Dear design team,

We equip university robotics labs. Our teaching and research customers keep asking for a four-wheel mecanum robot base that can drive ahead, sideways and on the spot, with a flat deck for their own equipment. Please design one for us. We expect to sell 300 a year.

It should carry 10 kg standing near the middle of the deck and weigh no more than 7.5 kg itself. It has to fit our storage bays, so keep it within 420 mm long, 350 mm wide and 135 mm high over everything that sticks out. It runs indoors on dry floors, many of them old. All four wheels must stay on the ground when the floor under one of them is 12 mm high or low, and the body needs 20 mm of ground clearance.

Top speed is 0.65 m/s on a level floor with a full battery. A charge should last a 10-hour lab day at 0.5 m/s, moving 70% of the time with 5 kg aboard. The system is 12 V. Charging must not need the body opened, and one switch on the outside must cut all drives.

Customers' modules talk over CAN or RS232 and have eight-pole JST XH plugs at 2.5 mm pitch. Up to six are connected at once. Provide two 5 V supplies of 2.5 A each for them. Their leads come up through the deck and must not chafe.

A lab technician should be able to change a motor with hand tools.

The base will be made by a small sheet-metal and machine shop. It can make press tools and moulds only for pieces up to about 150 mm, and one fitter assembles each robot by hand.

Kind regards,
Head of Product, Lab Equipment

**Design reasoning**

**What the floor and the load ask for**

Loaded, the robot weighs about 6.7 + 10 = 16.7 kg, or 164 N, so each wheel carries 41 N. For pulling away I assume 1 m/s² and a drag of a tenth of the weight, since mecanum rollers scrub. That is 17 + 16 = 33 N, or 0.42 N·m at each wheel of 50.8 mm radius.

The uneven floor matters most. A mecanum base steers by the balance of four wheel forces, so a wheel in the air sends it off course. A closed sheet-metal box is too stiff to twist by 12 mm. Four sprung wheels would follow the floor, but the deck would sink and lean with every load. I fix the rear pair to the box and hang the front pair on a pendulum axle, pivoted lengthwise on the centre line at axle height. With a track of 267.8 mm, ±3° gives 267.8 × sin 3° = 14 mm.

**Heights, from the ground up**

The swinging axle sets the wheel size. Its cradle reaches 17.8 mm below the wheel axis. At 3° its end, 97 mm out, drops 5.1 mm, so I leave 6 mm above the floor plate. The plate and the wall flange under it take 2 mm each. With a 101.6 mm wheel that leaves 50.8 − 17.8 − 6 − 4 = 23 mm of ground clearance. A 90 mm wheel would leave 17 mm and fail.

Upwards, a swinging wheel rises to about 108.5 mm under the deck's edge. The deck's underside is at 111 mm and its top at 114 mm.

**Four drives in line with their wheels**

A motor beside the axle with a belt would make a narrower robot, but it takes the battery's room and adds a belt to tension. In line, each gearmotor is 77 mm long and stops 7 mm short of the centre line. The width over the wheels comes to 313.5 mm, so I keep the direct drive.

I buy a 12 V, 17 W coreless motor with a 64:1 planetary gearhead. It gives 18 mN·m × 64 × 0.7 = 0.8 N·m, about twice the need. The driver's 2.5 A limit allows about 1.5 N·m. Unloaded, 8,100 rpm / 64 is 127 rpm, or 0.67 m/s at 12 V. The encoder's 12 lines give 12 × 4 × 64 = 3,072 counts a turn, or 0.1 mm of travel.

The wheel can't hang on the gearhead's 6 mm shaft. At peak torque the floor also pushes the wheel sideways with 1.5 / 0.0508 = 30 N. That alone bends the shaft with 1.5 N·m, and the gearhead has only a plain bush. So each wheel gets its own 8 mm shaft in two 688 bearings 15 mm apart. The outer one sees 41 × 29.4 / 15 + 1,500 / 15 = 180 N upright, and about 190 N with the drive force. An Oldham coupling inside the bearing block passes torque alone and forgives 0.2 mm of offset. Block and shaft are turned and milled from bar.

All four drives are the same. The swinging ones screw to 3 mm plates welded to the cradle's ends. The fixed ones sit on 5 mm spacers against the side walls, which keeps the track equal.

**Wheels that roll round**

Each wheel has ten rollers at 45°, 18 mm across at the middle. Each must cover 18° of the wheel either way. A 44 mm tyre covers 19°, so the next roller takes over before the last one leaves. The barrel shape makes the ten roll as one circle.

At peak torque a roller is pushed along its axis with 30 × √2 = 42 N. The rubber is therefore moulded onto a primed aluminium core with two grooves. Two 684 bearings run on a plain ground axle, held by a collared screw at each end.

Milled roller carriers would mean cutting ten slanted seats on each. At 2,400 plates a year small press tools are sensible, and at about 98 mm across the plates suit the shop. Two 1.5 mm DC01 dishes lie back to back on an aluminium hub, with rims pressed into tabs square to the rollers. Wheels of two hands need plates of two hands, each with its own tools. At 24,000 a year the roller screws are cold-headed.

**A box that comes apart**

A welded box would distort and shut the drives in. I use four folded panels and a floor of 2 mm 5052 aluminium, screwed to four steel corner columns with clinch nuts. Steel panels would add weight for no need. Everything is laser-cut, and folded where needed, so the box needs neither drilling jigs nor a press tool.

The 3 mm deck rests on the panels' top flanges. Taken as a strip 200 mm wide across the 202 mm box, 100 N in the middle gives 5,050 / 300 = 17 MPa and about 0.5 mm of sag. Four rubber grommets protect the users' leads.

The cradle is a folded steel channel on an 8 mm pin, which passes between the two motors. In full sideways drive its wheels push opposite ways, fore and aft: 2 × 29.5 × 0.134 = 7.9 N·m about the vertical. Two bronze bushes about 44 mm apart take that with 180 N each. With the side push and the weight it is about 210 N, or 5 MPa. One folded bracket holds both ends of the pin. A shim chosen at assembly takes up the scatter of the bends, and rubber strips on the floor stop the swing at 3°.

**Power, boards and leads**

Twelve 18650 cells give 12 V and 10.4 Ah, about 107 Wh as charged. The pack stands on a hook-and-loop pad under two crossed ties. Beside it is the power board, with eight bus sockets and two 5 V regulators. The driver board, with four bridges, lies between the battery and the rear motors.

Four motors at 1.4 A and both 5 V rails on an empty pack draw about 8.7 A, behind a 10 A fuse. Fuse, switch, lamp and charging socket sit in the rear panel. The switch cuts the supply to everything behind it. No two power sockets on the power board are alike, so the battery can't be plugged in past the switch. The users' battery output is a header for a plug with screw terminals, a type used nowhere else in the robot. If it shared the motors' two-pole socket, a motor plugged in there would run off at switch-on.

The motors' looms run along the centre line, the controls' along one side. The front motors' leads cross the cradle wall above the pivot, where they move least.

**Putting it together, and getting a motor out**

The fitter presses nuts and standoffs into the floor and columns, then builds the pendulum on the bench and screws it down. Each side wall goes on with its drive, then the end panels, boards, battery, plugs, wheels and deck.

To change a rear motor, take off the deck and that wheel, unplug the motor, cut the loom's tie and push the other leads aside. A key reaches the four motor screws through holes in the wall. The motor draws inward 13.75 mm, and there are 14 mm between the pair. A front motor comes out the same way, its encoder board passing over the pivot pin. The whole drive can't be lifted out while the side wall is on, since its nose stands in a closed window.

**Check against the brief**

- Ahead, sideways and on the spot: met, each wheel has its own drive, and the hands alternate round the base.
- Length: met, 377 of 420 mm with the switch lever. Width: met, 313.5 of 350 mm, and under 319 mm at full swing. Height: met, 119 of 135 mm over the deck screws.
- Mass: met, 6.7 of 7.5 kg.
- Payload of 10 kg near the middle: met, 17 MPa in the deck against a yield of about 190 MPa, 0.42 of 0.8 N·m at the wheels, and, with the load midway between the axles, no leaning within 112 mm of the centre line.
- Ground clearance: met, 23 mm against 20. Uneven floor: met, 14 mm against 12.
- 0.65 m/s: to be tested. It needs a full pack and a level floor. About 0.5 m/s should hold until the pack is nearly empty.
- Ten hours: to be tested. 107 Wh allows an average of 10.7 W. Driving takes 11.5 N × 0.5 m/s × 70% / 0.7 = 5.7 W, plus the losses in motors and boards, still to be measured. At full rated load, 68 W, it lasts 1.6 hours. The modules' draw comes on top: both 5 V supplies at full load, 25 W, would alone empty the pack in about 4 hours. Ten hours of that take 250 Wh more, or about 1.4 kg of cells, and 8.1 kg would break the weight limit, so I ask the buyer what the modules draw on average.
- Modules: met, seven sockets free for six modules once the driver has its own, with two 5 V rails of 2.5 A.
- Outside charging, one stop switch: met, both sit in the rear panel, and the driver board is fed only through the switch.
- Leads through the deck: to be tested. The rubber prevents chafing, but an XH plug passes the 11 mm bore only lengthwise, and six leads must share four grommets. If they don't fit, the deck needs larger ones.
- Motor change with hand tools: to be tested. The motor comes out with only 0.25 mm to spare, and the front ones must also pass over the pin. The length tolerances of motors and coupling must be added up before release, and the coupling shortened if they exceed that.
- Tool size: met, the largest pressed piece is the 98 mm plate, against 150 mm. Hand assembly by one fitter: not shown yet, a trial build must prove it.

Some weak spots stay open. The pendulum gives no support against leaning until it meets a rubber strip. With 10 kg over the front axle, more than 45 mm off the centre line (33 N × 134 mm / 98 N), the body leans by up to 3° and lifts a rear wheel. There are no brakes. The wheel plates clear a level floor by only 1.7 mm, so soft carpet is out. I ask the buyer whether loads will stand that far forward, and whether any lab has ramps or carpet. The bearings have shields only, which limits the robot to dry floors. The wheel shaft has just 0.8 mm between its keyway and its end thread; its strength at 1.5 N·m must be worked out, and the thread reduced to M3 if it is too weak.

design.py (build123d, millimetres) builds the pieces and their assembly, and ends with product, the parts list, where each made piece names the folder of its shop programs. Its other words: bodies: what moves as one, the first standing still; joins: how the copies of a body hold; joints: a tree, each at 0 in the pose drawn; holds_by: the pair that keeps a setting, or hand, or load; lifted: off the floor for this move; stops: copies that meet at the end of a range; couples: gears, screws, belts and cables; rolls: how it runs on the floor; cables: drawn only; order: each copy with the way it comes from, and how far; show: about six seconds of the product at work; along: threaded on before the wire is fixed; in_place: wound, tied or threaded where it sits; carries: the load of its use; yearly: how many are made in a year; spec: the ratings, loads, sizes and flows of such a product; drives: what moves each axis; tools: tool points with their payload; unit: two parts of one bought reducer or screw; tolerances: datums, sizes and fits that matter, by piece. Part 1 of 2:

FILE: design.py
"""Four-wheel mecanum robot base: a screwed sheet-metal box with a bare deck, two fixed drives and two on a pendulum axle."""
from functools import cache
from math import cos, radians, sin, sqrt, tan

from build123d import *


# Axes. The controls are at the rear, +x.
WHEEL_D, WHEEL_W, OVERALL_W, WHEELBASE = 101.6, 45.7, 313.5, 264
AXLE_Z, AXLE_X, WHEEL_Y = WHEEL_D / 2, WHEELBASE / 2, (OVERALL_W - WHEEL_W) / 2
SWING = 3  # degrees each way
GEAR_RATIO = 64
SEAT_GRIP, DOWEL_GRIP, BUSH_GRIP = 0.01, 0.02, 0.03  # interference of the press fits

# Deck
DECK_L, DECK_W, DECK_T, DECK_R, DECK_TOP = 359, 260, 3, 14, 114
DECK_BREAK = 0.3  # a chamfer on both edges of the rim, too small to draw
GROMMET_GRID, GROMMET_D, GROMMET_HOLE, GROMMET_BORE = (220, 148), 23, 16, 11

# Box
BOX_L, BOX_W, BOX_BOTTOM, BOX_TOP = 350, 202, 23, DECK_TOP - DECK_T
BOX_H = BOX_TOP - BOX_BOTTOM
SHEET, BEND_R = 2, 2
BEND_ZONE = SHEET + BEND_R
CORNER_GAP, TOP_FLANGE, FOOT_FLANGE, FLANGE_NOTCH = 5, 15, 17, 20
SIDE_L, END_L = BOX_L - 2 * CORNER_GAP, BOX_W - 2 * CORNER_GAP
SCREW_INSET, PANEL_SCREW_Z = 11, (46, 92)
POST_X, POST_Y = BOX_L / 2 - SCREW_INSET, BOX_W / 2 - SCREW_INSET
FOOT_INSET, SIDE_FOOT_SCREWS, END_FOOT_SCREWS = 10, (-95, 0, 95), (-64, 0, 64)
FLOOR_L, FLOOR_W, FLOOR_R = BOX_L - 2 * BEND_ZONE, BOX_W - 2 * BEND_ZONE, 3
FLOOR_Z = BOX_BOTTOM + SHEET
FLOOR_TOP = FLOOR_Z + SHEET
SWING_WINDOW = (42, 38, 6)  # width, height, corner
COLUMN_LEG, COLUMN_BEND_R, COLUMN_TAB_R, COLUMN_H, COLUMN_HOLE = 16, 1, 4, BOX_TOP - FLOOR_TOP, SCREW_INSET - SHEET
CLEAR_M3, CLEAR_M4, CSK_M3, CLINCH_HOLE, COLUMN_NUT_HOLE = 3.4, 4.5, 6.7, 4.2, 5.4
CONTROL_Y, CONTROL_Z, CONTROL_PITCH, LAMP_Z = 42, 48, 23, 68
CONTROLS = {  # y, z, thread
    "socket": (CONTROL_Y - CONTROL_PITCH, CONTROL_Z, 12), "fuse": (CONTROL_Y, CONTROL_Z, 12),
    "switch": (CONTROL_Y + CONTROL_PITCH, CONTROL_Z, 6), "lamp": (CONTROL_Y, LAMP_Z, 8)}
CONTROL_PLAY, TOGGLE_THROW, TOGGLE_PIVOT = 0.4, 13, 3
LOCATOR_D, LOCATOR_T, LOCATOR_TAB, LOCATOR_HOLE = 11, 0.5, 6.4, 2.4  # the switch's washer, and its tab above the bush
TAGS, TAG_L = {"socket": (4, 8), "fuse": (6, 14), "switch": (4.5, 12), "lamp": (3, 9)}, 4  # spacing, depth

# Wheel
ROLLERS, ROLLER_ANGLE, ROLLER_D, ROLLER_L, TYRE_L = 10, 45, 18, 45, 44
ROLLER_CIRCLE_R = (WHEEL_D - ROLLER_D) / 2
CORE_D, CORE_BORE, CORE_GROOVE = 10.5, 7, (9, 12, 16)  # a groove near each end keys the tyre: diameter, from, to
ROLLER_BEARING = (4, 9, 4)  # 684: bore, outside, width
RACEWAY, BALL_PLAY = (1.2, 0.35), 0.05  # wide and deep, in the bought bearings
TAB_GAP, ROLLER_FLOAT = 47, 0.3  # the roller's end float, between the collars of its screws
CORE_SEAT, AXLE_D, AXLE_L = ROLLER_BEARING[1] - SEAT_GRIP, ROLLER_BEARING[0] - 0.02, ROLLER_L + ROLLER_FLOAT
AXLE_THREAD, AXLE_DRILL, AXLE_MOUTH = 6, 7.5, (2.6, 0.8)  # depths, and a counterbore for the thread's run-out
PLATE_T, DISH_FLAT_R, DISH_ANGLE, DISH_FILLET = 1.5, 22, 52, 3
CREST_R, VALLEY_R, RIDGE_R, RETURN_ANGLE = 3.5, 2, 2.5, 37
LOBE_R, LOBE_X, SCALLOP_R = 4.4, 41.3, 11  # the lobes stay 1.1 clear of the floor at full swing
ROLLER_HEAD, ROLLER_KEY = (6.2, 1.3), (2, 1.8)  # across, and high or deep
COLLAR_D, COLLAR_L, ROLLER_SHANK, TAB_HOLE = 5, (TAB_GAP - AXLE_L) / 2 + PLATE_T, 5, 5.1
BOLT_CIRCLE, BOLTS, DOWEL_CIRCLE, DOWEL_D, DOWEL_HOLE, PILOT_HOLE = 22, 6, 34, 3, 3.3, 14.2
HUB_D, HUB_T, HUB_PILOT_D, HUB_PILOT_L = 40, 7, 14, 3.2
CENTRE_WASHER = (4.3, 12, 1.6)  # DIN 7349: it bridges the hub's bore

# Drive, by its stations from the centre line
MOTOR_Y, BLOCK_Y, BEARING_Y = 84, 94, 102
SHAFT_BEARING = (8, 16, 5)  # 688: bore, outside, width
BLOCK_SEAT = SHAFT_BEARING[1]  # H7: the outer rings stand still under their load, and slide in
SPACER_D, SPACER_BORE, SPACER_L = 10.4, 8.1, 10
OUTER_BEARING_Y = BEARING_Y + SHAFT_BEARING[2] + SPACER_L
HUB_Y, HUB_L = WHEEL_Y - PLATE_T - HUB_T, HUB_T + HUB_PILOT_L
HUB_SPACER_L = HUB_Y - OUTER_BEARING_Y - SHAFT_BEARING[2]
BLOCK_D, BLOCK_FLATS, BLOCK_T, BLOCK_L, NOSE_D, NOSE_HOLE = 42, 36, BLOCK_Y - MOTOR_Y, 40.5, 20, 20.6
BLOCK_SCREWS, COUNTERBORE = (29, 18), (6, 7.5)  # the motor screws back right out inside their counterbores
PILOT_DEPTH, CHAMBER_D, CHAMBER_Y, SHOULDER_D, ACCESS_D = 2.5, 17, 100.8, 14, 3.4
RING_D, RING_T, RING_GROOVE, SHAFT_FLOAT = 16.8, 1, 1.1, 0.2  # DIN 472 groove
RING_Y = OUTER_BEARING_Y + SHAFT_BEARING[2] + SHAFT_FLOAT + RING_T - RING_GROOVE
# An Oldham coupling lets the gearhead's shaft lie 0.2 off the wheel's, and passes torque alone
COUPLING_Y, COUPLING_D, COUPLING_L, COUPLING_GAP = 86.5, 16, 8, 0.25
JAW_W, JAW_L, JAW_ROOT = 3, 3, 5.7
DISC_T, DISC_BORE, NOTCH_W, NOTCH_ROOT, NOTCH_R = 3, 6.5, JAW_W + 0.05, 4.6, 1.1
DISC_Y = COUPLING_Y + COUPLING_L + COUPLING_GAP
SHAFT_Y, SHAFT_END_Y, SHAFT_FLANGE = DISC_Y + DISC_T + COUPLING_GAP - JAW_L, 135, 2
SHAFT_L, SHAFT_D, SHAFT_THREAD, SHAFT_DRILL = SHAFT_END_Y - SHAFT_Y, 7.99, 10, 12
KEY, KEY_L, KEY_Y, KEYWAY_DEPTH, HUB_KEYWAY = 2, 8, 129.5, 1.2, 5  # DIN 6885
GEARHEAD_D, GEARHEAD_L, MOTOR_D, MOTOR_L, ENCODER_L, ENCODER_H = 36, 24, 30, 34, 19, 11
GEARHEAD_SEAMS = (3, 21)  # of its end plates, from the face
MOTOR_PILOT, MOTOR_CIRCLE, OUTPUT_D, OUTPUT_L, OUTPUT_FLAT = 18, 28, 6, 13, 2.5
MOTOR_TAG = (9, 18, -54)  # x, y, z of the brush tags' tips

# Pendulum
CRADLE_W, CRADLE_BOTTOM, CRADLE_TOP, CRADLE_END_T = 48, 33, 72, 3
CRADLE_END_W = 45  # narrower than the channel: the weld lies in the step, and both swing clear of the columns
CRADLE_NOTCH = (30, 59)  # width, and where it starts
BLOCK_SPACER, BLOCK_SPACER_T = (44, 36, 6), BOX_W / 2 - SHEET - BLOCK_Y
PIN_D, PIN_FIT, PIN_HEAD, PIN_FLATS, PIN_THREAD, PIN_THREAD_L = 8, 0.04, (12, 4), 10, 5, 12
BUSH_D, BUSH_L, BUSH_FLANGE, END_PLAY = 10, 5.5, (15, 1), 0.3  # the flanges take the thrust
SHIM_D, SHIM_T = 14, 1  # DIN 988, inside the front leg: its thickness is chosen at assembly, to leave 0.1 to 0.3 of end play
BRACKET_X, BRACKET_AT = CRADLE_W / 2 + BUSH_FLANGE[1] + (END_PLAY + SHIM_T) / 2, (-AXLE_X - SHIM_T / 2, 0)
BRACKET_T, BRACKET_W, BRACKET_EYE, BRACKET_SCREWS, EYE_CHAMFER = 3, 56, 9, (34, 44), 0.4
PIN_L, PIN_PITCH, ANCHOR_EYE = 2 * BRACKET_X + BRACKET_T + 1, 0.8, 5.1
BUFFER_Y, BUFFER = 51.8, (40, 10, 3)  # a strip across the cradle's whole web

# Battery and boards
BATTERY, BATTERY_AT = (56, 78, 68), (-57, -43)
BATTERY_PAD = (48, 70, 2)  # hook and loop: it holds the pack across its ties
BATTERY_H = BATTERY_PAD[2] + BATTERY[2]
ANCHORS = {"front": (-53, 5.5), "rear": (118, 0), "panel": (40, 74)}  # where the looms are tied down
ANCHOR_BASE, ANCHOR_LOOP = (12.5, 12.5, 3), (16, 5)
LOOM_Z = FLOOR_TOP + ANCHOR_BASE[2] + ANCHOR_LOOP[1] / 2
TIE_W, TIE_T, TIE_ANGLE, TIE_SLOT = 3.6, 1, 25, (3, 7)
TIE_REACH = (BATTERY[0] / 2 + TIE_W / 2 * sin(radians(TIE_ANGLE))) / cos(radians(TIE_ANGLE))
BOARD_T, BOARD_HOLE, BOARD_R = 1.6, 3.2, 2
POWER_BOARD, POWER_AT, POWER_HOLES, POWER_POST = (66, 66), (-64, 48), (58, 58), 10
DRIVER_BOARD, DRIVER_AT, DRIVER_HOLES, DRIVER_POST = (95, 112), (62, 0), (87, 104), 18
POWER_ROW_X, POWER_PITCH, CELL_PITCH, XH_PITCH = 26, 5.5, 4.2, 2.5  # Mini-Fit tails and cells, JST XH
XT30, XT30_PITCH, XT30_DEPTH, XT30_MATED = (10.2, 5.2, 10.7), 5, 6, 17.5  # the battery's socket
TERMINAL, TERMINAL_PITCH = (12, 8.6, 12), 5.08  # the user's output: a header for a plug with screw terminals, used nowhere else
OUTPUT_Y, LOOM_Y, BATTERY_FEED_Y = -18, 8.3, 21.5  # screw terminals, eight poles and XT30: no two power sockets of the board are alike
LOOM_COLUMNS, LOOM_POLES = 4, {"switch": (2, 1), "fuse": (4, 3), "lamp": (6, 5), "socket": (8, 7)}  # each control's red and black lead, all in one plug
DRIVER_FEED_Y = -6.5  # four poles, at both ends of the driver's lead
BUS_SOCKETS = [(-4.5 - 8 * row, y) for y in (-12, 12) for row in range(4)]
MOTOR_ROW_X, ENCODER_ROW_X, CHANNEL_Y, SUPPLY_Y = -40, -17, (-43, -22, -1, 20), 43
DRIVER_BUS_AT, DE9_AT, DE9_HOLES = (-17, 42), ((35.5, 31), (16, 31)), 25

UP = (Align.CENTER, Align.CENTER, Align.MIN)
DOWN = (Align.CENTER, Align.CENTER, Align.MAX)


def grid(size, at=(0, 0)):
    return [(at[0] + a * size[0] / 2, at[1] + b * size[1] / 2) for a in (1, -1) for b in (-1, 1)]


def ring(diameter, count, start=0):
    return [(diameter / 2 * cos(a), diameter / 2 * sin(a)) for a in (radians(start + 360 * k / count) for k in range(count))]


def turned(*points, mode=Mode.ADD):
    """Revolves a profile of (radius, z) about Z, in the open BuildPart."""
    return add(Solid.revolve(Face(Wire.make_polygon([(r, 0, z) for r, z in points])), 360, Axis.Z), mode=mode)


def drill_point(d):
    return d / 2 / tan(radians(59))


def tapped_hole(d, core, thread, depth, z, way):
    """Profile of a blind tapped hole from z, along +Z (way 1) or -Z (way -1)."""
    steps = [(0, 0), (d / 2, 0), (d / 2, thread), (core / 2, thread), (core / 2, depth), (0, depth + drill_point(core))]
    return [(r, z + way * s) for r, s in steps]


FOOT_SCREWS = [(x, s * (BOX_W / 2 - FOOT_INSET)) for s in (-1, 1) for x in SIDE_FOOT_SCREWS] + [(s * (BOX_L / 2 - FOOT_INSET), y) for s in (1, -1) for y in END_FOOT_SCREWS]
POSTS = grid((2 * POST_X, 2 * POST_Y))
BRACKET_HOLES = grid(BRACKET_SCREWS, BRACKET_AT)
ACCESS_HOLES = ring(MOTOR_CIRCLE, 4)  # for a key to the motor screws, behind the wheel
STANDOFFS = grid(POWER_HOLES, POWER_AT) + grid(DRIVER_HOLES, DRIVER_AT)


# ---------------------------------------------------------------- Box

def deck_outline():
    with BuildSketch() as plan:
        RectangleRounded(DECK_L, DECK_W, DECK_R)
        with Locations(*grid(GROMMET_GRID)):
            Circle(GROMMET_HOLE / 2, mode=Mode.SUBTRACT)
        with Locations(*POSTS):
            Circle(CLEAR_M4 / 2, mode=Mode.SUBTRACT)
    return plan.sketch


def make_deck():
    with BuildPart() as deck:
        extrude(deck_outline(), DECK_T)
    return deck.part


def floor_outline():
    with BuildSketch() as plan:
        RectangleRounded(FLOOR_L, FLOOR_W, FLOOR_R)
        with Locations(*POSTS, *BRACKET_HOLES):
            Circle(CLEAR_M4 / 2, mode=Mode.SUBTRACT)
        for way in (1, -1):
            with Locations(BATTERY_AT), PolarLocations(TIE_REACH + TIE_SLOT[0] / 2, 2, way * TIE_ANGLE):
                SlotOverall(TIE_SLOT[1], TIE_SLOT[0], rotation=90, mode=Mode.SUBTRACT)
    return plan.sketch


def make_floor():
    with BuildPart() as floor:
        extrude(floor_outline(), SHEET)
        with Locations(*FOOT_SCREWS, *STANDOFFS):
            Hole(CLINCH_HOLE / 2)
    return floor.part


def bent_section(points, radius, thickness=SHEET):
    """Section of a bent strip whose outside runs through the points, turning left by right angles."""
    ways = [(Vector(b) - Vector(a)).normalized() for a, b in zip(points, points[1:])]
    left = [Vector(-w.Y, w.X) * thickness for w in ways]
    inside = [Vector(p) + shift for p, shift in zip(points, [left[0], *(a + b for a, b in zip(left, left[1:])), left[-1]])]
    with BuildSketch() as section:
        with BuildLine():
            FilletPolyline(*points, radius=radius + thickness)
            FilletPolyline(*inside, radius=radius)
            Line(points[0], inside[0])
            Line(points[-1], inside[-1])
        make_face()
    return section.sketch


def panel_blank(length, top_notch, foot_screws):
    """A panel along X, its outer face on y = 0, both flanges turned to +Y and cut back round the columns."""
    section = bent_section([(TOP_FLANGE, BOX_H), (0, BOX_H), (0, 0), (FOOT_FLANGE, 0)], BEND_R)
    notch = FLANGE_NOTCH - CORNER_GAP
    with BuildPart() as panel:
        extrude(Plane.YZ * section, length / 2, both=True)
        for z, start in ((0, BEND_ZONE), (BOX_H, top_notch)):
            with Locations((length / 2, start, z), (-length / 2, start, z)):
                Box(2 * notch, FOOT_FLANGE, 2 * BEND_ZONE, align=(Align.CENTER, Align.MIN, Align.CENTER), mode=Mode.SUBTRACT)
        with Locations(*[Location((x, FOOT_INSET, 0), (180, 0, 0)) for x in foot_screws]):
            CounterSinkHole(CLEAR_M3 / 2, CSK_M3 / 2, SHEET, 90)
    return panel.part


def panel_holes(length):
    """The four corner screws of a panel, seen from outside, heights from its lower edge."""
    with BuildSketch() as holes:
        with Locations(*[(s * (length / 2 + CORNER_GAP - SCREW_INSET), z - BOX_BOTTOM) for s in (1, -1) for z in PANEL_SCREW_Z]):
            Circle(CLEAR_M4 / 2)
    return holes.sketch


def side_wall_holes():
    with BuildSketch() as holes:
        add(panel_holes(SIDE_L))
        with Locations((AXLE_X, AXLE_Z - BOX_BOTTOM)):
            add(block_holes())
        with Locations((-AXLE_X, AXLE_Z - BOX_BOTTOM)):
            RectangleRounded(*SWING_WINDOW)
    return holes.sketch


def control_holes():
    with BuildSketch() as holes:
        add(panel_holes(END_L))
        for y, z, thread in CONTROLS.values():
            with Locations((y, z - BOX_BOTTOM)):
                Circle((thread + CONTROL_PLAY) / 2)
        with Locations((CONTROLS["switch"][0], CONTROL_Z + LOCATOR_TAB - BOX_BOTTOM)):
            Circle(LOCATOR_HOLE / 2)
    return holes.sketch


def pierced_panel(blank, holes):
    with BuildPart() as panel:
        add(blank)
        extrude(Plane.XZ * holes, SHEET, both=True, mode=Mode.SUBTRACT)
    return panel.part


def make_left_wall():
    return pierced_panel(panel_blank(SIDE_L, 0, SIDE_FOOT_SCREWS), side_wall_holes())


def make_right_wall():
    with BuildPart() as wall:
        add(make_left_wall())
        mirror(about=Plane.YZ, mode=Mode.REPLACE)
    return wall.part


def make_front_panel():
    return pierced_panel(panel_blank(END_L, BEND_ZONE, END_FOOT_SCREWS), panel_holes(END_L))


def make_control_panel():
    return pierced_panel(panel_blank(END_L, BEND_ZONE, END_FOOT_SCREWS), control_holes())


def column_seats():
    """Where a column's six clinch nuts sit on its inner faces, Z inward."""
    half, h = COLUMN_H / 2, COLUMN_HOLE
    heights = [z - FLOOR_TOP - half for z in PANEL_SCREW_Z]
    return [Location((h, h, SHEET - half)), Location((h, h, half - SHEET), (180, 0, 0)),
            *(Location((h, SHEET, z), (-90, 0, 0)) for z in heights), *(Location((SHEET, h, z), (0, 90, 0)) for z in heights)]


def make_column():
    """An angle with its outer corner on Z. The leg along X lies behind the side wall, and ends in a tab above and below."""
    half, zone = COLUMN_H / 2, SHEET + COLUMN_BEND_R
    angle = bent_section([(0, COLUMN_LEG), (0, 0), (COLUMN_LEG, 0)], COLUMN_BEND_R)
    tabs = bent_section([(COLUMN_LEG, half), (0, half), (0, -half), (COLUMN_LEG, -half)], COLUMN_BEND_R)
    with BuildPart() as column:
        extrude(angle, half - BEND_ZONE, both=True)
        extrude(Plane.YZ.offset(zone) * tabs, COLUMN_LEG - zone, dir=(1, 0, 0))
        fillet([e for e in column.edges().filter_by(Axis.Z).group_by(Axis.Y)[-1] if e.center().X > SHEET], COLUMN_TAB_R)
        with Locations(*column_seats()):
            Hole(COLUMN_NUT_HOLE / 2, SHEET)
    return column.part


# ---------------------------------------------------------------- Pendulum

def block_holes():
    with BuildSketch() as holes:
        Circle(NOSE_HOLE / 2)
        with Locations(*grid(BLOCK_SCREWS)):
            Circle(CLEAR_M4 / 2)
        with Locations(*ACCESS_HOLES):
            Circle(ACCESS_D / 2)
    return holes.sketch


def make_cradle():
    """A channel along Y, open at the top, its origin on the pivot."""
    low, high, half = CRADLE_BOTTOM - AXLE_Z, CRADLE_TOP - AXLE_Z, CRADLE_W / 2
    section = bent_section([(-half, high), (-half, low), (half, low), (half, high)], BEND_R)
    with BuildPart() as cradle:
        extrude(Plane.XZ * section, BLOCK_Y, both=True)
        with BuildSketch(Plane.XY.offset(low)):
            with Locations((0, BLOCK_Y), (0, -BLOCK_Y)):
                RectangleRounded(CRADLE_NOTCH[0], 2 * (BLOCK_Y - CRADLE_NOTCH[1]), BEND_R)
        extrude(amount=SHEET, mode=Mode.SUBTRACT)
        with Locations(Plane.YZ):
            Hole(BUSH_D / 2)
    return cradle.part


def cradle_end_outline():
    """The slot is open at the top, so that a whole drive drops in."""
    low, high = CRADLE_BOTTOM - AXLE_Z, CRADLE_TOP - AXLE_Z
    with BuildSketch() as plan:
        with Locations((0, (low + high) / 2)):
            RectangleRounded(CRADLE_END_W, high - low, BEND_ZONE)
        with Locations((0, high)):
            SlotCenterToCenter(2 * high, NOSE_HOLE, rotation=90, mode=Mode.SUBTRACT)
        fillet([v for v in plan.vertices().group_by(Axis.Y)[-1] if abs(v.X) < NOSE_HOLE / 2 + 1], BEND_R)
    return plan.sketch


def make_cradle_end():
    with BuildPart() as plate:
        extrude(cradle_end_outline(), CRADLE_END_T)
        with Locations(*grid(BLOCK_SCREWS)):
            Hole(CLEAR_M4 / 2)
        with Locations(*ACCESS_HOLES):
            Hole(ACCESS_D / 2)
    return plate.part


def block_spacer_outline():
    with BuildSketch() as plan:
        RectangleRounded(*BLOCK_SPACER)
        Circle(NOSE_HOLE / 2, mode=Mode.SUBTRACT)
    return plan.sketch


def make_block_spacer():
    with BuildPart() as spacer:
        extrude(block_spacer_outline(), BLOCK_SPACER_T)
        with Locations(*grid(BLOCK_SCREWS)):
            Hole(CLEAR_M4 / 2)
        with Locations(*ACCESS_HOLES):
            Hole(ACCESS_D / 2)
    return spacer.part


def make_pivot_bracket():
    """A U standing on z = 0. The pin's shank enters by the front eye, and its threaded end is anchored in the rear one."""
    pivot, half = AXLE_Z - FLOOR_TOP, BRACKET_X + BRACKET_T
    top = pivot + BRACKET_EYE
    section = bent_section([(-half, top), (-half, 0), (half, 0), (half, top)], BRACKET_T, BRACKET_T)
    with BuildPart() as bracket:
        extrude(Plane.XZ * section, BRACKET_W / 2, both=True)
        fillet(bracket.edges().filter_by(Axis.X).group_by(Axis.Z)[-1], BRACKET_EYE)
        with Locations(Location((-half, 0, pivot), (0, -90, 0))):
            Hole(ANCHOR_EYE / 2)
            CounterSinkHole(PIN_D / 2, PIN_D / 2 + EYE_CHAMFER, BRACKET_T, 90)
        with Locations(*grid(BRACKET_SCREWS)):
            Hole(2)  # M4
    return bracket.part


def make_pivot_pin():
    """Its shoulder, on z = 0, is drawn against the bracket's rear leg by the lock nut."""
    r, head, top, thread, tip = (PIN_D - PIN_FIT) / 2, PIN_HEAD[0] / 2, -PIN_L - PIN_HEAD[1], PIN_THREAD / 2, PIN_THREAD_L
    with BuildPart() as pin:
        turned((0, top), (head, top), (head, -PIN_L), (r, -PIN_L), (r, -0.3), (r - 0.3, 0), (thread, 0), (thread, tip - 0.5), (thread - 0.5, tip), (0, tip))
        with Locations(*[(0, s * (PIN_FLATS / 2 + head), top) for s in (1, -1)]):
            Box(2 * head, 2 * head, PIN_HEAD[1], align=UP, mode=Mode.SUBTRACT)
    return pin.part


# ---------------------------------------------------------------- Drive

def make_bearing_block():
    """The gearhead sits on z = 0, with the coupling's chamber before it. Both bearings float in the nose, between a shoulder and the snap ring."""
    seat, groove, bore, nose, flange = BEARING_Y - MOTOR_Y, RING_Y - MOTOR_Y, BLOCK_SEAT / 2, NOSE_D / 2, BLOCK_D / 2
    pilot, chamber, back, shoulder = MOTOR_PILOT / 2, CHAMBER_D / 2, CHAMBER_Y - MOTOR_Y, SHOULDER_D / 2
    with BuildPart() as block:
        turned((pilot + 0.4, 0), (flange - 0.5, 0), (flange, 0.5), (flange, BLOCK_T - 0.5), (flange - 0.5, BLOCK_T), (nose, BLOCK_T), (nose, BLOCK_L - 0.5), (nose - 0.5, BLOCK_L),
               (bore + 0.4, BLOCK_L), (bore, BLOCK_L - 0.4), (bore, groove + RING_GROOVE), (RING_D / 2, groove + RING_GROOVE), (RING_D / 2, groove), (bore, groove),
               (bore, seat), (shoulder, seat), (shoulder, back), (chamber, back), (chamber, PILOT_DEPTH + pilot - chamber), (pilot, PILOT_DEPTH), (pilot, 0.4))
        Box(BLOCK_D, BLOCK_FLATS, BLOCK_L, align=UP, mode=Mode.INTERSECT)
        with Locations(*grid(BLOCK_SCREWS)):
            Hole(2)  # M4
        with Locations(*[(x, y, BLOCK_T) for x, y in ring(MOTOR_CIRCLE, 4)]):
            CounterBoreHole(CLEAR_M3 / 2, COUNTERBORE[0] / 2, COUNTERBORE[1])
    return block.part


def round_jaws(turn):
    """What is milled away round the coupling's two jaws, which stand on a diameter turned so far from X."""
    with BuildSketch() as waste:
        Rectangle(2 * COUPLING_D, 2 * COUPLING_D)
        Rectangle(2 * COUPLING_D, JAW_W, rotation=turn, mode=Mode.SUBTRACT)
        Rectangle(2 * JAW_ROOT, 2 * JAW_ROOT)
    return waste.sketch


def flatted_bore():
    with BuildSketch() as bore:
        Circle(OUTPUT_D / 2)
        with Locations((0, OUTPUT_FLAT)):
            Rectangle(OUTPUT_D, 1, align=(Align.CENTER, Align.MIN), mode=Mode.SUBTRACT)
    return bore.sketch


def make_coupling_hub():
    """Its D-shaped bore carries the torque. The set screw, across from the flat, draws both flats together."""
    r = COUPLING_D / 2
    with BuildPart() as hub:
        turned((0, 0), (r - 0.4, 0), (r, 0.4), (r, COUPLING_L + JAW_L), (0, COUPLING_L + JAW_L))
        extrude(Plane.XY.offset(COUPLING_L) * round_jaws(90), JAW_L, dir=(0, 0, 1), mode=Mode.SUBTRACT)
        extrude(flatted_bore(), COUPLING_L, dir=(0, 0, 1), mode=Mode.SUBTRACT)
        with Locations(Location((0, 0, COUPLING_L / 2), (90, 0, 0))):
            Cylinder(2, r, align=UP, mode=Mode.SUBTRACT)  # M4
    return hub.part


def make_coupling_disc():
    """It slides along the hub's jaws one way and along the shaft's the other, on grease."""
    with BuildPart() as disc:
        with BuildSketch():
            Circle(COUPLING_D / 2)
            Circle(DISC_BORE / 2, mode=Mode.SUBTRACT)
            with PolarLocations(NOTCH_ROOT + COUPLING_D / 2, 4):
                RectangleRounded(COUPLING_D, NOTCH_W, NOTCH_R, mode=Mode.SUBTRACT)
        extrude(amount=DISC_T)
    return disc.part


def make_wheel_shaft():
    """The coupling's jaws begin at z = 0."""
    flange, collar, r, back, shoulder = COUPLING_D / 2, SPACER_D / 2, SHAFT_D / 2, JAW_L + SHAFT_FLANGE, BEARING_Y - SHAFT_Y
    with BuildPart() as shaft:
        turned((0, 0), (flange, 0), (flange, back), (collar, back), (collar, shoulder), (r, shoulder), (r, SHAFT_L - 0.5), (r - 0.5, SHAFT_L), (0, SHAFT_L))
        extrude(round_jaws(0), JAW_L, dir=(0, 0, 1), mode=Mode.SUBTRACT)
        turned(*tapped_hole(4, 3.3, SHAFT_THREAD, SHAFT_DRILL, SHAFT_L, -1), mode=Mode.SUBTRACT)
        with BuildSketch(Plane((0, SHAFT_BEARING[0] / 2 - KEYWAY_DEPTH, KEY_Y - SHAFT_Y), (0, 0, 1), (0, 1, 0))):
            SlotOverall(KEY_L, KEY)
        extrude(amount=KEY, mode=Mode.SUBTRACT)
    return shaft.part


def make_shaft_spacer():
    return sleeve(SPACER_BORE, SPACER_D, SPACER_L)


def make_hub_spacer():
    return sleeve(SPACER_BORE, SPACER_D, HUB_SPACER_L)


def make_hub():
    """The plates lie on the flange and are centred by the pilot."""
    bore, flange, pilot = SHAFT_BEARING[0] / 2, HUB_D / 2, HUB_PILOT_D / 2
    with BuildPart() as hub:
        turned((bore + 0.3, 0), (flange - 0.4, 0), (flange, 0.4), (flange, HUB_T - 0.4), (flange - 0.4, HUB_T),
               (pilot, HUB_T), (pilot, HUB_L - 0.4), (pilot - 0.4, HUB_L), (bore, HUB_L), (bore, 0.3))
        Box(KEY, HUB_KEYWAY, HUB_L, align=(Align.CENTER, Align.MIN, Align.MIN), mode=Mode.SUBTRACT)
        with Locations(*ring(BOLT_CIRCLE, BOLTS, 90)):
            Hole(2)  # M4
        with Locations(*ring(DOWEL_CIRCLE, 2)):
            Hole((DOWEL_D - DOWEL_GRIP) / 2)
    return hub.part


# ---------------------------------------------------------------- Wheel

def roller_place(hand, k):
    """Roller k of a wheel about Z: hand 1 winds like a right-hand screw, -1 like a left-hand one."""
    return Rot(0, 0, 360 / ROLLERS * (k + (hand + 1) / 4)) * Pos(ROLLER_CIRCLE_R, 0, 0) * Rot(-hand * ROLLER_ANGLE, 0, 0)


@cache
def dish_form(sink):
    """All that lies under a right-hand plate's outer face, or under a face so much lower: a cone sunk into a ring of ten roofs."""
    tab, back, r, low = radians(ROLLER_ANGLE), radians(RETURN_ANGLE), CREST_R - sink, -2
    crest_z = WHEEL_W / 2 - CREST_R
    crest_y = (TAB_GAP / 2 + PLATE_T - CREST_R - crest_z * cos(tab)) / sin(tab)
    a, b = (crest_y + r * sin(tab), crest_z + r * cos(tab)), (crest_y - r * sin(back), crest_z + r * cos(back))
    flat_r, flat_z = DISH_FLAT_R + sink * tan(radians(DISH_ANGLE / 2)), PLATE_T - sink
    with BuildPart() as roof:
        with BuildSketch(Plane.YZ.offset(15)):
            with BuildLine():
                Polyline(a, (a[0] + (a[1] - low) / tan(tab), low), (b[0] - (b[1] - low) / tan(back), low), b)
                ThreePointArc(b, (crest_y, crest_z + r), a)
            make_face()
        extrude(amount=45)
    with BuildPart() as form:
        with PolarLocations(0, ROLLERS):
            add(roof.part)
        with Locations((0, 0, low)):
            Cylinder(52, 40, align=UP, rotation=(0, 0, 24), mode=Mode.INTERSECT)
            Cylinder(29, 40, align=UP, rotation=(0, 0, 28), mode=Mode.SUBTRACT)
        valleys = [e for e in form.edges().filter_by(GeomType.LINE) if 0.1 < abs(e.tangent_at(0).Z) < 0.6]
        fillet(valleys, VALLEY_R + sink)
        with Locations((0, 0, low)):
            Cylinder(29.5, 14, align=UP)
        with BuildSketch(Plane.XZ.rotated((0, 0, 28))) as cone:
            Polygon((0, flat_z), (flat_r, flat_z), (flat_r + 30 / tan(radians(DISH_ANGLE)), flat_z + 30), (0, flat_z + 30), align=None)
            fillet(cone.vertices().sort_by_distance((flat_r, flat_z, 0))[0], DISH_FILLET + sink)
        revolve(axis=Axis.Z, mode=Mode.SUBTRACT)
        ridge = [e for e in form.faces().filter_by(GeomType.CONE).edges() if e.bounding_box().min.Z > 8]
        fillet(ridge, RIDGE_R - sink)
    return form.part


def handed(shape, hand):
    return Rot(0, 0, 180 / ROLLERS) * shape if hand > 0 else shape.mirror(Plane.XZ)


def plate_outline():
    """The trimmed rim of a right-hand plate: a lobe for each roller, and a scallop from lobe to lobe."""
    step = 360 / ROLLERS
    lobe = Vector(LOBE_X, (TAB_GAP + PLATE_T) / 2 * sin(radians(ROLLER_ANGLE)))
    turn = lambda v, angle: v.rotate(Axis.Z, angle)
    middle = (lobe + turn(lobe, step)) / 2
    scallop = middle + middle.normalized() * sqrt((LOBE_R + SCALLOP_R) ** 2 - (middle - lobe).length ** 2)
    meet = lambda a, b: a + (b - a).normalized() * LOBE_R
    rise, fall = meet(lobe, turn(scallop, -step)), meet(lobe, scallop)
    with BuildSketch() as plan:
        with BuildLine():
            for k in range(ROLLERS):
                ThreePointArc(*[turn(p, k * step) for p in (rise, meet(lobe, 2 * lobe), fall)])
                ThreePointArc(*[turn(p, k * step) for p in (fall, scallop - scallop.normalized() * SCALLOP_R, turn(rise, step))])
        make_face()
    return plan.sketch


PLATE_HOLES = [((0, 0), PILOT_HOLE), *((p, CLEAR_M4) for p in ring(BOLT_CIRCLE, BOLTS, 90)), *((p, DOWEL_HOLE) for p in ring(DOWEL_CIRCLE, 2))]


@cache
def plate_pressing():
    with BuildPart() as pressing:
        add(dish_form(0))
        add(dish_form(PLATE_T), mode=Mode.SUBTRACT)
        extrude(plate_outline(), WHEEL_W, both=True, mode=Mode.INTERSECT)
    return pressing.part


def wheel_plate(hand):
    with BuildPart() as plate:
        add(handed(plate_pressing(), hand))
        with BuildSketch():
            for at, d in PLATE_HOLES:
                with Locations(at):
                    Circle(d / 2)
        extrude(amount=PLATE_T, mode=Mode.SUBTRACT)
        with Locations(*[roller_place(hand, k) * Pos(0, 0, TAB_GAP / 2) for k in range(ROLLERS)]):
            Hole(TAB_HOLE / 2, 2 * PLATE_T)
    return plate.part


def make_right_hand_plate():
    return wheel_plate(1)


def make_left_hand_plate():
    return wheel_plate(-1)


def tyre_radius(s):
    """The barrel's radius s from its middle, such that the rollers together roll as a circle."""
    slant, u = radians(ROLLER_ANGLE), 0
    for _ in range(20):
        u += (s - ROLLER_CIRCLE_R * cos(slant) ** 2 / sin(slant) * tan(u) - AXLE_Z * sin(slant) * sin(u)) / (1.5 * AXLE_Z)
    return sqrt((cos(slant) * tan(u)) ** 2 + 1) * (AXLE_Z * cos(u) - ROLLER_CIRCLE_R)


def core_grooves():
    """The room of the core's two grooves, which the rubber fills."""
    root, near, far = CORE_GROOVE
    return [sleeve(root, CORE_D, far - near, z) for z in (near, -far)]


def make_roller_tyre():
    half = TYRE_L / 2
    end = tyre_radius(half)
    with BuildPart() as tyre:
        with BuildSketch(Plane.XZ):
            with BuildLine():
                ThreePointArc((end, -half), (ROLLER_D / 2, 0), (end, half))
                Polyline((end, half), (CORE_D / 2, half), (CORE_D / 2, -half), (end, -half))
            make_face()
        revolve(axis=Axis.Z)
        add(core_grooves())
    return tyre.part


def make_roller_core():
    half, seat, floor = ROLLER_L / 2, CORE_SEAT / 2, ROLLER_L / 2 - ROLLER_BEARING[2]
    end = [(CORE_D / 2, half), (seat + 0.3, half), (seat, half - 0.3), (seat, floor), (CORE_BORE / 2, floor)]
    with BuildPart() as core:
        turned(*end, *[(r, -z) for r, z in reversed(end)])
        add(core_grooves(), mode=Mode.SUBTRACT)
    return core.part


def make_roller_axle():
    """A plain ground pin: it goes in through a tab, and both inner rings slide on it."""
    half, r, mouth = AXLE_L / 2, AXLE_D / 2, AXLE_MOUTH[0] / 2
    end = [(0, half - AXLE_MOUTH[1]), (mouth, half - AXLE_MOUTH[1]), (mouth, half), (r - 0.15, half), (r, half - 0.4)]
    with BuildPart() as axle:
        turned(*end, *[(x, -z) for x, z in reversed(end)])
        for way in (1, -1):
            turned(*tapped_hole(2.5, 2.05, AXLE_THREAD, AXLE_DRILL, way * half, -way), mode=Mode.SUBTRACT)
    return axle.part


def roller_screw_outline(shank_d):
    head, high, collar, r, tip = ROLLER_HEAD[0] / 2, ROLLER_HEAD[1], COLLAR_D / 2, shank_d / 2, -COLLAR_L - ROLLER_SHANK
    return [(0, tip), (1, tip), (r, tip + 0.3), (r, -COLLAR_L), (collar - 0.15, -COLLAR_L), (collar, 0.4 - COLLAR_L), (collar, 0), (head, 0), (head, high - 0.7), (head - 1.1, high), (0, high)]


def make_roller_screw():
    """Its collar stands in the tab, seats on the axle's end and takes the inner ring's thrust. The two of an axle are tightened against each other, with thread lock."""
    with BuildPart() as screw:
        turned(*roller_screw_outline(2.5))
        hexagon(ROLLER_KEY[0], ROLLER_HEAD[1] - ROLLER_KEY[1], ROLLER_KEY[1], Mode.SUBTRACT)
    return screw.part


# ---------------------------------------------------------------- Boards

def power_pins(at, columns=1):
    """Pin centres of a Mini-Fit: columns of two, pin 1 first, its row toward -X."""
    return [(at[0] + s * POWER_PITCH / 2, at[1] + CELL_PITCH * (k - (columns - 1) / 2)) for s in (-1, 1) for k in range(columns)]


def socket_pins(at, pins):
    """Pin centres of an XH socket along Y, pin 1 first."""
    return [(at[0], at[1] + XH_PITCH * (k - (pins - 1) / 2)) for k in range(pins)]


def xt30_pins(at=(0, 0)):
    """Pin centres of an XT30, plus toward -X."""
    return [(at[0] + s * XT30_PITCH / 2, at[1]) for s in (-1, 1)]


def terminal_pins(at=(0, 0)):
    """Pin centres of the output's header, plus toward -X."""
    return [(at[0] + s * TERMINAL_PITCH / 2, at[1]) for s in (-1, 1)]


def board(size, holes, mini_fits, sockets, xt30=None, terminal=None):
    with BuildPart() as bare:
        with BuildSketch():
            RectangleRounded(*size, BOARD_R)
            with Locations(*holes):
                Circle(BOARD_HOLE / 2, mode=Mode.SUBTRACT)
            with Locations(*[pin for socket in mini_fits for pin in power_pins(*socket)]):
                Circle(0.7, mode=Mode.SUBTRACT)
            with Locations(*[pin for socket in sockets for pin in socket_pins(*socket)]):
                Circle(0.475, mode=Mode.SUBTRACT)
            if xt30:
                with Locations(*xt30_pins(xt30)):
                    Circle(0.9, mode=Mode.SUBTRACT)
            if terminal:
                with Locations(*terminal_pins(terminal)):
                    Circle(0.7, mode=Mode.SUBTRACT)
        extrude(amount=BOARD_T)
    return bare.part


def make_power_board():
    mini_fits = [((POWER_ROW_X, DRIVER_FEED_Y), 2), ((POWER_ROW_X, LOOM_Y), LOOM_COLUMNS)]
    return board(POWER_BOARD, grid(POWER_HOLES), mini_fits, [(at, 8) for at in BUS_SOCKETS], (POWER_ROW_X, BATTERY_FEED_Y), (POWER_ROW_X, OUTPUT_Y))


def make_driver_board():
    holes = grid(DRIVER_HOLES) + [(x, y + s * DE9_HOLES / 2) for x, y in DE9_AT for s in (1, -1)]
    mini_fits = [*(((MOTOR_ROW_X, y), 1) for y in CHANNEL_Y), ((MOTOR_ROW_X, SUPPLY_Y), 2)]
    return board(DRIVER_BOARD, holes, mini_fits, [*(((ENCODER_ROW_X, y), 4) for y in CHANNEL_Y), (DRIVER_BUS_AT, 8)])


# ---------------------------------------------------------------- Bought parts

def sleeve(bore, outside, length, z=0):
    with BuildPart() as part:
        turned((bore / 2, z), (outside / 2, z), (outside / 2, z + length), (bore / 2, z + length))
    return part.part


def hexagon(across_flats, z, height, mode=Mode.ADD):
    return extrude(Plane.XY.offset(z) * Face(Wire.make_polygon(ring(across_flats / cos(radians(30)), 6))), height, dir=(0, 0, 1), mode=mode)


def shank(d, length):
    return [(0, -length), (0.38 * d, -length), (d / 2, 0.12 * d - length)]


def make_cap_screw(d, length, head=None):
    across, high, key = head or {3: (5.5, 3, 2.5), 4: (7, 4, 3)}[d]
    with BuildPart() as screw:
        turned(*shank(d, length), (d / 2, 0), (across / 2, 0), (across / 2, 0.9 * high), (across / 2 - 0.1 * high, high), (0, high))
        hexagon(key, 0.45 * high, high, Mode.SUBTRACT)
    return screw.part


def make_button_screw(d, length):
    across, high, key = {3: (5.7, 1.65, 2), 4: (7.6, 2.2, 2.5)}[d]
    with BuildPart() as screw:
        with BuildSketch(Plane.XZ):
            with BuildLine():
                Polyline((0.65 * key, high), (0, high), *shank(d, length), (d / 2, 0), (across / 2, 0), (across / 2, 0.15 * high))
                RadiusArc((across / 2, 0.15 * high), (0.65 * key, high), -0.6 * across)
            make_face()
        revolve(axis=Axis.Z)
        hexagon(key, 0.35 * high, high, Mode.SUBTRACT)
    return screw.part


def make_foot_screw():
    with BuildPart() as screw:
        turned(*shank(3, 6), (1.5, 1.5 - CSK_M3 / 2), (CSK_M3 / 2, 0), (0, 0))
        hexagon(2, -1.1, 2, Mode.SUBTRACT)
    return screw.part


def make_set_screw():
    with BuildPart() as screw:
        turned(*shank(4, 4), (2, 0), (0, 0))
        hexagon(2, -1.5, 2, Mode.SUBTRACT)
    return screw.part


def make_nut(thread, across_flats, height, collar=0):
    with BuildPart() as nut:
        hexagon(across_flats, 0, height)
        if collar:
            Cylinder(0.46 * across_flats, height + collar, align=UP)
        Hole(thread / 2)
    return nut.part


def make_clinch_nut(d):
    seat, body, high = {3: (CLINCH_HOLE, 6.3, 1.5), 4: (COLUMN_NUT_HOLE, 7.9, 2)}[d]
    with BuildPart() as nut:
        turned((d / 2, -0.9), (seat / 2, -0.9), (seat / 2, 0), (body / 2, 0), (body / 2, high), (d / 2, high))
    return nut.part


def make_dowel():
    r = DOWEL_D / 2
    with BuildPart() as dowel:
        turned((0, 0), (r - 0.3, 0), (r, 0.3), (r, 7.7), (r - 0.3, 8), (0, 8))
    return dowel.part


def make_inner_ring(bore, outside, width):
    r, land, near, far = bore / 2, (bore + 0.32 * (outside - bore)) / 2, (width - RACEWAY[0]) / 2, (width + RACEWAY[0]) / 2
    with BuildPart() as inner:
        turned((r, 0), (land, 0), (land, near), (land - RACEWAY[1], near), (land - RACEWAY[1], far), (land, far), (land, width), (r, width))
    return inner.part


def make_outer_ring(bore, outside, width):
    inside, r, near, far = (bore + 0.38 * (outside - bore)) / 2, outside / 2, (width - RACEWAY[0]) / 2 + BALL_PLAY, (width + RACEWAY[0]) / 2 - BALL_PLAY
    balls = (bore + 0.32 * (outside - bore)) / 2 - RACEWAY[1] + BALL_PLAY
    with BuildPart() as outer:
        turned((inside, 0), (r - 0.3, 0), (r, 0.3), (r, width - 0.3), (r - 0.3, width), (inside, width), (inside, far), (balls, far), (balls, near), (inside, near))
    return outer.part


def make_snap_ring():
    with BuildPart() as snap:
        add(sleeve(RING_D - 2.8, RING_D, RING_T))
        Box(3, RING_D, RING_T, align=(Align.CENTER, Align.MIN, Align.MIN), mode=Mode.SUBTRACT)
    return snap.part


def make_key():
    with BuildPart() as key:
        with BuildSketch(Plane((0, 0, 0), (0, 0, 1), (0, 1, 0))):
            SlotOverall(KEY_L, KEY)
        extrude(amount=KEY)
    return key.part


def make_pivot_bush():
    flange, t, r = BUSH_FLANGE[0] / 2, BUSH_FLANGE[1], (BUSH_D + BUSH_GRIP) / 2
    with BuildPart() as bush:
        turned((PIN_D / 2, t), (flange, t), (flange, 0), (r, 0), (r, t - BUSH_L + 0.3), (r - 0.3, t - BUSH_L), (PIN_D / 2, t - BUSH_L))
    return bush.part


def make_buffer():
    with BuildPart() as buffer:
        Box(*BUFFER, align=UP)
    return buffer.part


def make_grommet():
    bore, neck, rim = GROMMET_BORE / 2, GROMMET_HOLE / 2, GROMMET_D / 2
    with BuildPart() as grommet:
        with BuildSketch(Plane.XZ):
            with BuildLine():
                Polyline((bore + 1.5, 3), (bore, 1.8), (bore, -DECK_T - 2), (neck, -DECK_T - 2), (neck + 1.5, -DECK_T - 0.5), (neck + 1.5, -DECK_T), (neck, -DECK_T), (neck, 0), (rim, 0))
                RadiusArc((rim, 0), (bore + 1.5, 3), -4.5)
            make_face()
        revolve(axis=Axis.Z)
    return grommet.part


def make_gearmotor():
    """The case of gearhead and motor, its face on z = 0, with brush tags and the shelf for the encoder."""
    head, can, pilot, joint, rear = GEARHEAD_D / 2, MOTOR_D / 2, MOTOR_PILOT / 2 - 0.01, -GEARHEAD_L, -GEARHEAD_L - MOTOR_L
    with BuildPart() as case:
        turned((OUTPUT_D / 2 + 0.02, 2), (pilot - 0.3, 2), (pilot, 1.7), (pilot, 0), (head - 0.5, 0), (head, -0.5), (head, joint + 1), (can, joint), (can, rear + 1), (can - 1, rear),
               (1.52, rear), (1.52, rear + 4), (10, rear + 4), (10, joint - 2), (1.52, joint - 2), (1.52, joint + 1), (11.5, joint + 1), (11.5, -5), (OUTPUT_D / 2 + 0.02, -5))
        for seam in GEARHEAD_SEAMS:
            turned((head - 0.4, -seam), (head + 0.4, 0.8 - seam), (head + 0.4, -0.8 - seam), mode=Mode.SUBTRACT)
        with Locations(*[(x, ENCODER_H - 2, rear) for x in (-10.5, 10.5)]):
            Box(3, 4, ENCODER_L - 2, align=DOWN)
        with Locations(*[(s * MOTOR_TAG[0], MOTOR_TAG[1] - 4, MOTOR_TAG[2]) for s in (1, -1)]):
            Box(0.8, 8, 2.8)
        with Locations(*ring(MOTOR_CIRCLE, 4)):
            Hole(1.5, 7.5)  # M3
    return case.part


def make_gearmotor_rotor():
    """Sun pinion, coreless armature and the encoder's disc of twelve slots; teeth and windings are left out"""
    joint, rear = -GEARHEAD_L, -GEARHEAD_L - MOTOR_L
    disc = rear - 6
    with BuildPart() as rotor:
        turned((0, joint + 6), (3.5, joint + 6), (3.5, joint + 1.2), (1.5, joint + 1.2), (1.5, joint - 2.2), (9.6, joint - 2.2), (9.6, rear + 4.2), (1.5, rear + 4.2),
               (1.5, disc + 1), (8.5, disc + 1), (8.5, disc), (0, disc))
        with Locations((0, 0, disc)), PolarLocations(6.5, 12):
            Box(2.5, 1.5, 1, align=UP, mode=Mode.SUBTRACT)
    return rotor.part


def make_gearmotor_shaft():
    """The flatted output shaft and the three planet carriers, drawn as one"""
    r, back = OUTPUT_D / 2 - 0.01, 1.5 - GEARHEAD_L
    with BuildPart() as shaft:
        turned((0, OUTPUT_L), (r - 0.4, OUTPUT_L), (r, OUTPUT_L - 0.4), (r, -5.1), (11, -5.1), (11, back), (3.8, back), (3.8, back + 4.7), (0, back + 4.7))
        with Locations((0, OUTPUT_FLAT, COUPLING_Y - MOTOR_Y)):
            Box(OUTPUT_D, 1, OUTPUT_L, align=(Align.CENTER, Align.MIN, Align.MIN), mode=Mode.SUBTRACT)
    return shaft.part

def make_encoder_board():
    rear = -GEARHEAD_L - MOTOR_L
    with BuildPart() as encoder:
        with Locations((0, ENCODER_H, rear)):
            Box(MOTOR_D, BOARD_T, ENCODER_L, align=(Align.CENTER, Align.MIN, Align.MAX))
        with Locations((0, ENCODER_H, rear - 5.5)):
            Box(8, 5, 6, align=(Align.CENTER, Align.MAX, Align.CENTER))  # light barrier
            Box(8, 5, 2, align=(Align.CENTER, Align.MAX, Align.CENTER), mode=Mode.SUBTRACT)
        with Locations((0, ENCODER_H + BOARD_T, rear - 13)):
            Box(10, 6, 4.5, align=(Align.CENTER, Align.MIN, Align.CENTER))  # four-pole plug
    return encoder.part


def make_battery():
    with BuildPart() as pack:
        Box(*BATTERY, align=UP)
        fillet(pack.edges().filter_by(Axis.Z), 9)
        fillet(pack.faces().sort_by(Axis.Z)[-1].edges(), 3)
    return pack.part


def make_battery_pad():
    """Hook tape and loop tape, drawn as one"""
    with BuildPart() as pad:
        with BuildSketch():
            RectangleRounded(*BATTERY_PAD[:2], 5)
        extrude(amount=BATTERY_PAD[2])
    return pad.part


def make_battery_tie(over):
    """A loop round battery and floor. The second tie rises by over where it crosses the first."""
    top, bottom, reach = BATTERY_H, -SHEET, TIE_REACH

    def loop(grow):
        hump = lambda z, way: [(way * x, z + way * (grow + rise)) for x, rise in ((12, 0), (6, over), (-6, over), (-12, 0))] if over else []
        return [(reach + grow, bottom - grow), (reach + grow, top + grow), *hump(top, 1), (-reach - grow, top + grow), (-reach - grow, bottom - grow), *hump(bottom, -1)]

    with BuildPart() as tie:
        with BuildSketch(Plane.XZ):
            Polygon(*loop(TIE_T), align=None)
            Polygon(*loop(0), align=None, mode=Mode.SUBTRACT)
        extrude(amount=TIE_W / 2, both=True)
        with Locations((3 - reach, 0, top)):
            Box(6, 6, 4.5, align=UP)
    return tie.part


def make_loom_anchor():
    """A tie mount with its tie drawn round a loom that runs along X."""
    wide, high = ANCHOR_LOOP
    with BuildPart() as anchor:
        Box(*ANCHOR_BASE, align=UP)
        with BuildSketch(Plane.YZ):
            with Locations((0, ANCHOR_BASE[2] + high / 2)):
                RectangleRounded(wide + 2 * TIE_T, high + 2 * TIE_T, 1 + TIE_T)
                RectangleRounded(wide, high, 1, mode=Mode.SUBTRACT)
        extrude(amount=1.25, both=True)
    return anchor.part


def tags(control):
    """Two solder tags behind a panel part, side by side."""
    spacing, depth = TAGS[control]
    with BuildPart() as pair:
        with Locations((spacing / 2, 0, -depth), (-spacing / 2, 0, -depth)):
            Box(0.8, 2, TAG_L, align=DOWN)
    return pair.part


def make_charge_socket():
    """GX12, two poles."""
    with BuildPart() as socket:
        turned((0, -8), (6, -8), (6, 0), (8, 0), (8, 1.5), (7.5, 2), (6, 2), (6, 6.5), (5.6, 7), (4.6, 7), (4.6, 0), (0, 0))
        with Locations((2, 0), (-2, 0)):
            Cylinder(0.6, 5.5, align=UP)
        add(tags("socket"))
    return socket.part


def make_fuse_holder():
    with BuildPart() as holder:
        turned((0, -14), (5, -14), (5, -8), (6, -8), (6, 0), (7.8, 0), (7.8, 2.5), (6.5, 3), (6.5, 10), (5.7, 11), (2.4, 11), (2.4, 10.4), (1.7, 10.4), (1.4, 11), (0, 11))
        with Locations((0, 0, 4)), PolarLocations(6.9, 12):
            Cylinder(0.9, 8, align=UP, mode=Mode.SUBTRACT)
        add(tags("fuse"))
    return holder.part


def make_lamp():
    with BuildPart() as lamp:
        turned((0, -9), (4, -9), (4, 0), (5.2, 0), (5.2, 1), (3.8, 3), (2.6, 3), (2.6, 1.5), (0, 1.5))
        with Locations((0, 0, 2)):
            Sphere(2.4)
        add(tags("lamp"))
    return lamp.part


def make_switch():
    with BuildPart() as switch:
        with Locations((0, 0, -SHEET)):
            Box(8, 13, 10, align=DOWN)
            Cylinder(3, 8, align=UP)
        with Locations((0, 0, TOGGLE_PIVOT)):
            Sphere(2.05, mode=Mode.SUBTRACT)
        turned((0, TOGGLE_PIVOT), (1.6, TOGGLE_PIVOT), (2.4, 6), (0, 6), mode=Mode.SUBTRACT)
        with Locations((0, 2.6, -SHEET)):
            Box(1, 1, 8, align=(Align.CENTER, Align.MIN, Align.MIN), mode=Mode.SUBTRACT)  # keyway
        add(tags("switch"))
    return switch.part


def make_switch_washer():
    """Keyed to the bush, with a tab bent into the panel."""
    with BuildPart() as washer:
        add(sleeve(6.2, LOCATOR_D, LOCATOR_T))
        with Locations((0, 2.65, 0)):
            Box(0.9, 1, LOCATOR_T, align=(Align.CENTER, Align.MIN, Align.MIN))
        with Locations((0, LOCATOR_TAB + LOCATOR_T / 2, LOCATOR_T)):
            Box(2.2, 2, LOCATOR_T, align=(Align.CENTER, Align.MAX, Align.MAX))
            Box(2.2, LOCATOR_T, SHEET, align=(Align.CENTER, Align.MAX, Align.MAX))
    return washer.part


def make_switch_lever():
    with BuildPart() as lever:
        Sphere(2)
        turned((0, 0), (1.1, 0), (1.6, 14.5), (1.3, 15.6), (0.6, 16), (0, 16))
    return lever.part


def make_power_socket(columns=1):
    """Mini-Fit, upright, two poles a column. Cells with cut corners are its key."""
    with BuildPart() as socket:
        Box(9.6, 1.2 + CELL_PITCH * columns, 12.8, align=UP)
        extrude(Plane.XY.offset(3) * power_cells(3.9, columns), 10, mode=Mode.SUBTRACT)
        with Locations((4.8, 0, 9)):
            Box(1.4, 3.4, 2, align=(Align.MIN, Align.CENTER, Align.MIN))
        with Locations(*power_pins((0, 0), columns)):
            Cylinder(0.65, 3.5, align=DOWN)
    return socket.part


def power_cells(size, columns):
    with BuildSketch() as cells:
        with GridLocations(CELL_PITCH, CELL_PITCH, 2, columns):
            Rectangle(size, size)
        chamfer(cells.vertices().group_by(Axis.X)[0], 0.9)
    return cells.sketch


def make_power_plug(columns=1):
    """Mini-Fit 5557, as it sits in its socket."""
    with BuildPart() as plug:
        extrude(Plane.XY.offset(3.2) * power_cells(3.8, columns), 9.6)
        with Locations((0, 0, 12.8)):
            Box(9.6, 1.2 + CELL_PITCH * columns, 10, align=UP)
        with BuildSketch(Plane.XZ):
            Polygon((4.8, 17), (4.8, 15), (6.3, 15), (6.3, 8.9), (5.7, 8.9), (6.5, 7), (7.3, 7), (7.3, 21), (6.3, 21), (6.3, 17), align=None)
        extrude(amount=1.7, both=True)
    return plug.part


def xt30_outline(inset=0):
    """The cut corners at the minus pole are its key."""
    with BuildSketch() as outline:
        Rectangle(XT30[0] - 2 * inset, XT30[1] - 2 * inset)
        chamfer(outline.vertices().group_by(Axis.X)[-1], 1.3 - inset / 2)
    return outline.sketch


def make_battery_socket():
    """XT30UPB-M, upright: two pins in a shroud."""
    with BuildPart() as socket:
        extrude(xt30_outline(), XT30[2])
        extrude(Plane.XY.offset(XT30[2]) * xt30_outline(0.6), -XT30_DEPTH, mode=Mode.SUBTRACT)
        with Locations(*xt30_pins()):
            Cylinder(1, XT30[2] - 1, align=UP)
            Cylinder(0.85, 3, align=DOWN)
        chamfer(socket.edges().filter_by(GeomType.CIRCLE).group_by(Axis.Z)[-1], 0.5)
    return socket.part


def make_battery_plug():
    """XT30U-F, as it sits in its socket: the live contacts lie sunk in its nose."""
    with BuildPart() as plug:
        extrude(Plane.XY.offset(XT30[2]) * xt30_outline(0.65), 0.2 - XT30_DEPTH)
        chamfer(plug.edges().group_by(Axis.Z)[0], 0.4)
        extrude(Plane.XY.offset(XT30[2]) * xt30_outline(), XT30_MATED - XT30[2])
        with Locations(*xt30_pins()):
            Cylinder(0.98, XT30[2], align=UP, mode=Mode.SUBTRACT)  # a friction fit on the sprung pins
    return plug.part


def make_output_socket():
    """A header for a plug with screw terminals, upright: two pins in a shroud. The gap in one wall is its key."""
    with BuildPart() as socket:
        Box(*TERMINAL, align=UP)
        with Locations((0, 0, 3)):
            Box(TERMINAL[0] - 2, TERMINAL[1] - 2, TERMINAL[2], align=UP, mode=Mode.SUBTRACT)
        with Locations((0, -TERMINAL[1] / 2, 5)):
            Box(6, 3, TERMINAL[2], align=UP, mode=Mode.SUBTRACT)
        with Locations(*terminal_pins()):
            Cylinder(0.65, TERMINAL[2] - 2, align=UP)
            Cylinder(0.65, 3.5, align=DOWN)
    return socket.part


def make_xh_socket(pins):
    """JST XH, upright."""
    length = XH_PITCH * (pins - 1) + 4.9
    with BuildPart() as socket:
        Box(5.75, length, 7, align=UP)
        with Locations((0, 0, 1.5)):
            Box(4.2, length - 1.5, 6, align=UP, mode=Mode.SUBTRACT)
        with Locations(*[(-2.5, y, 3) for _, y in socket_pins((0, 0), pins)[::pins - 1]]):
            Box(1.5, 1.2, 5, align=UP, mode=Mode.SUBTRACT)
        with Locations(*socket_pins((0, 0), pins)):
            Cylinder(0.42, 3.4, align=DOWN)
    return socket.part


def make_xh_plug(pins):
    length = XH_PITCH * (pins - 1) + 4.9
    with BuildPart() as plug:
        with Locations((0, 0, 1.5)):
            Box(4.24, length - 1.5, 6, align=UP)  # a friction fit
        with Locations((0, 0, 7.5)):
            Box(4.2, length, 2.3, align=UP)
        with Locations(*[(-2.3, y, 3.2) for _, y in socket_pins((0, 0), pins)[::pins - 1]]):
            Box(1, 1, 4.3, align=UP)
    return plug.part


# ---------------------------------------------------------------- Places

CORNERS = {"rear left": (1, -1), "rear right": (1, 1), "front left": (-1, -1), "front right": (-1, 1)}
WHEEL_TURNS = (-6, 184, 174, -6)
AXLES = [Location(Plane((a * AXLE_X, 0, AXLE_Z), (-b, 0, 0), (0, b, 0))) for a, b in CORNERS.values()]  # Z outward, Y up
SHAFTS = [axle * Rot(0, 0, turn) for axle, turn in zip(AXLES, WHEEL_TURNS)]
WHEELS = [shaft * Pos(0, 0, WHEEL_Y) for shaft in SHAFTS]
HANDS = [a * b for a, b in CORNERS.values()]
ROLLER_PLACES = [wheel * roller_place(hand, k) for wheel, hand in zip(WHEELS, HANDS) for k in range(ROLLERS)]
BOTH_WAYS = (Rot(0, 0, 0), Rot(180, 0, 0))
PIVOT = Location(Plane((-AXLE_X, 0, AXLE_Z), (0, 1, 0), (1, 0, 0)))  # Z toward the rear
EYES = PIVOT * Pos(0, 0, -SHIM_T / 2)  # midway between the bracket's legs
PANELS = [Pos(0, -BOX_W / 2, BOX_BOTTOM), Pos(0, BOX_W / 2, BOX_BOTTOM) * Rot(0, 0, 180), Pos(BOX_L / 2, 0, BOX_BOTTOM) * Rot(0, 0, 90), Pos(-BOX_L / 2, 0, BOX_BOTTOM) * Rot(0, 0, -90)]
PANEL_SCREWS = [panel * Pos(s * x, 0, z - BOX_BOTTOM) * Rot(90, 0, 0) for panel, x in zip(PANELS, (POST_X, POST_X, POST_Y, POST_Y)) for s in (1, -1) for z in PANEL_SCREW_Z]
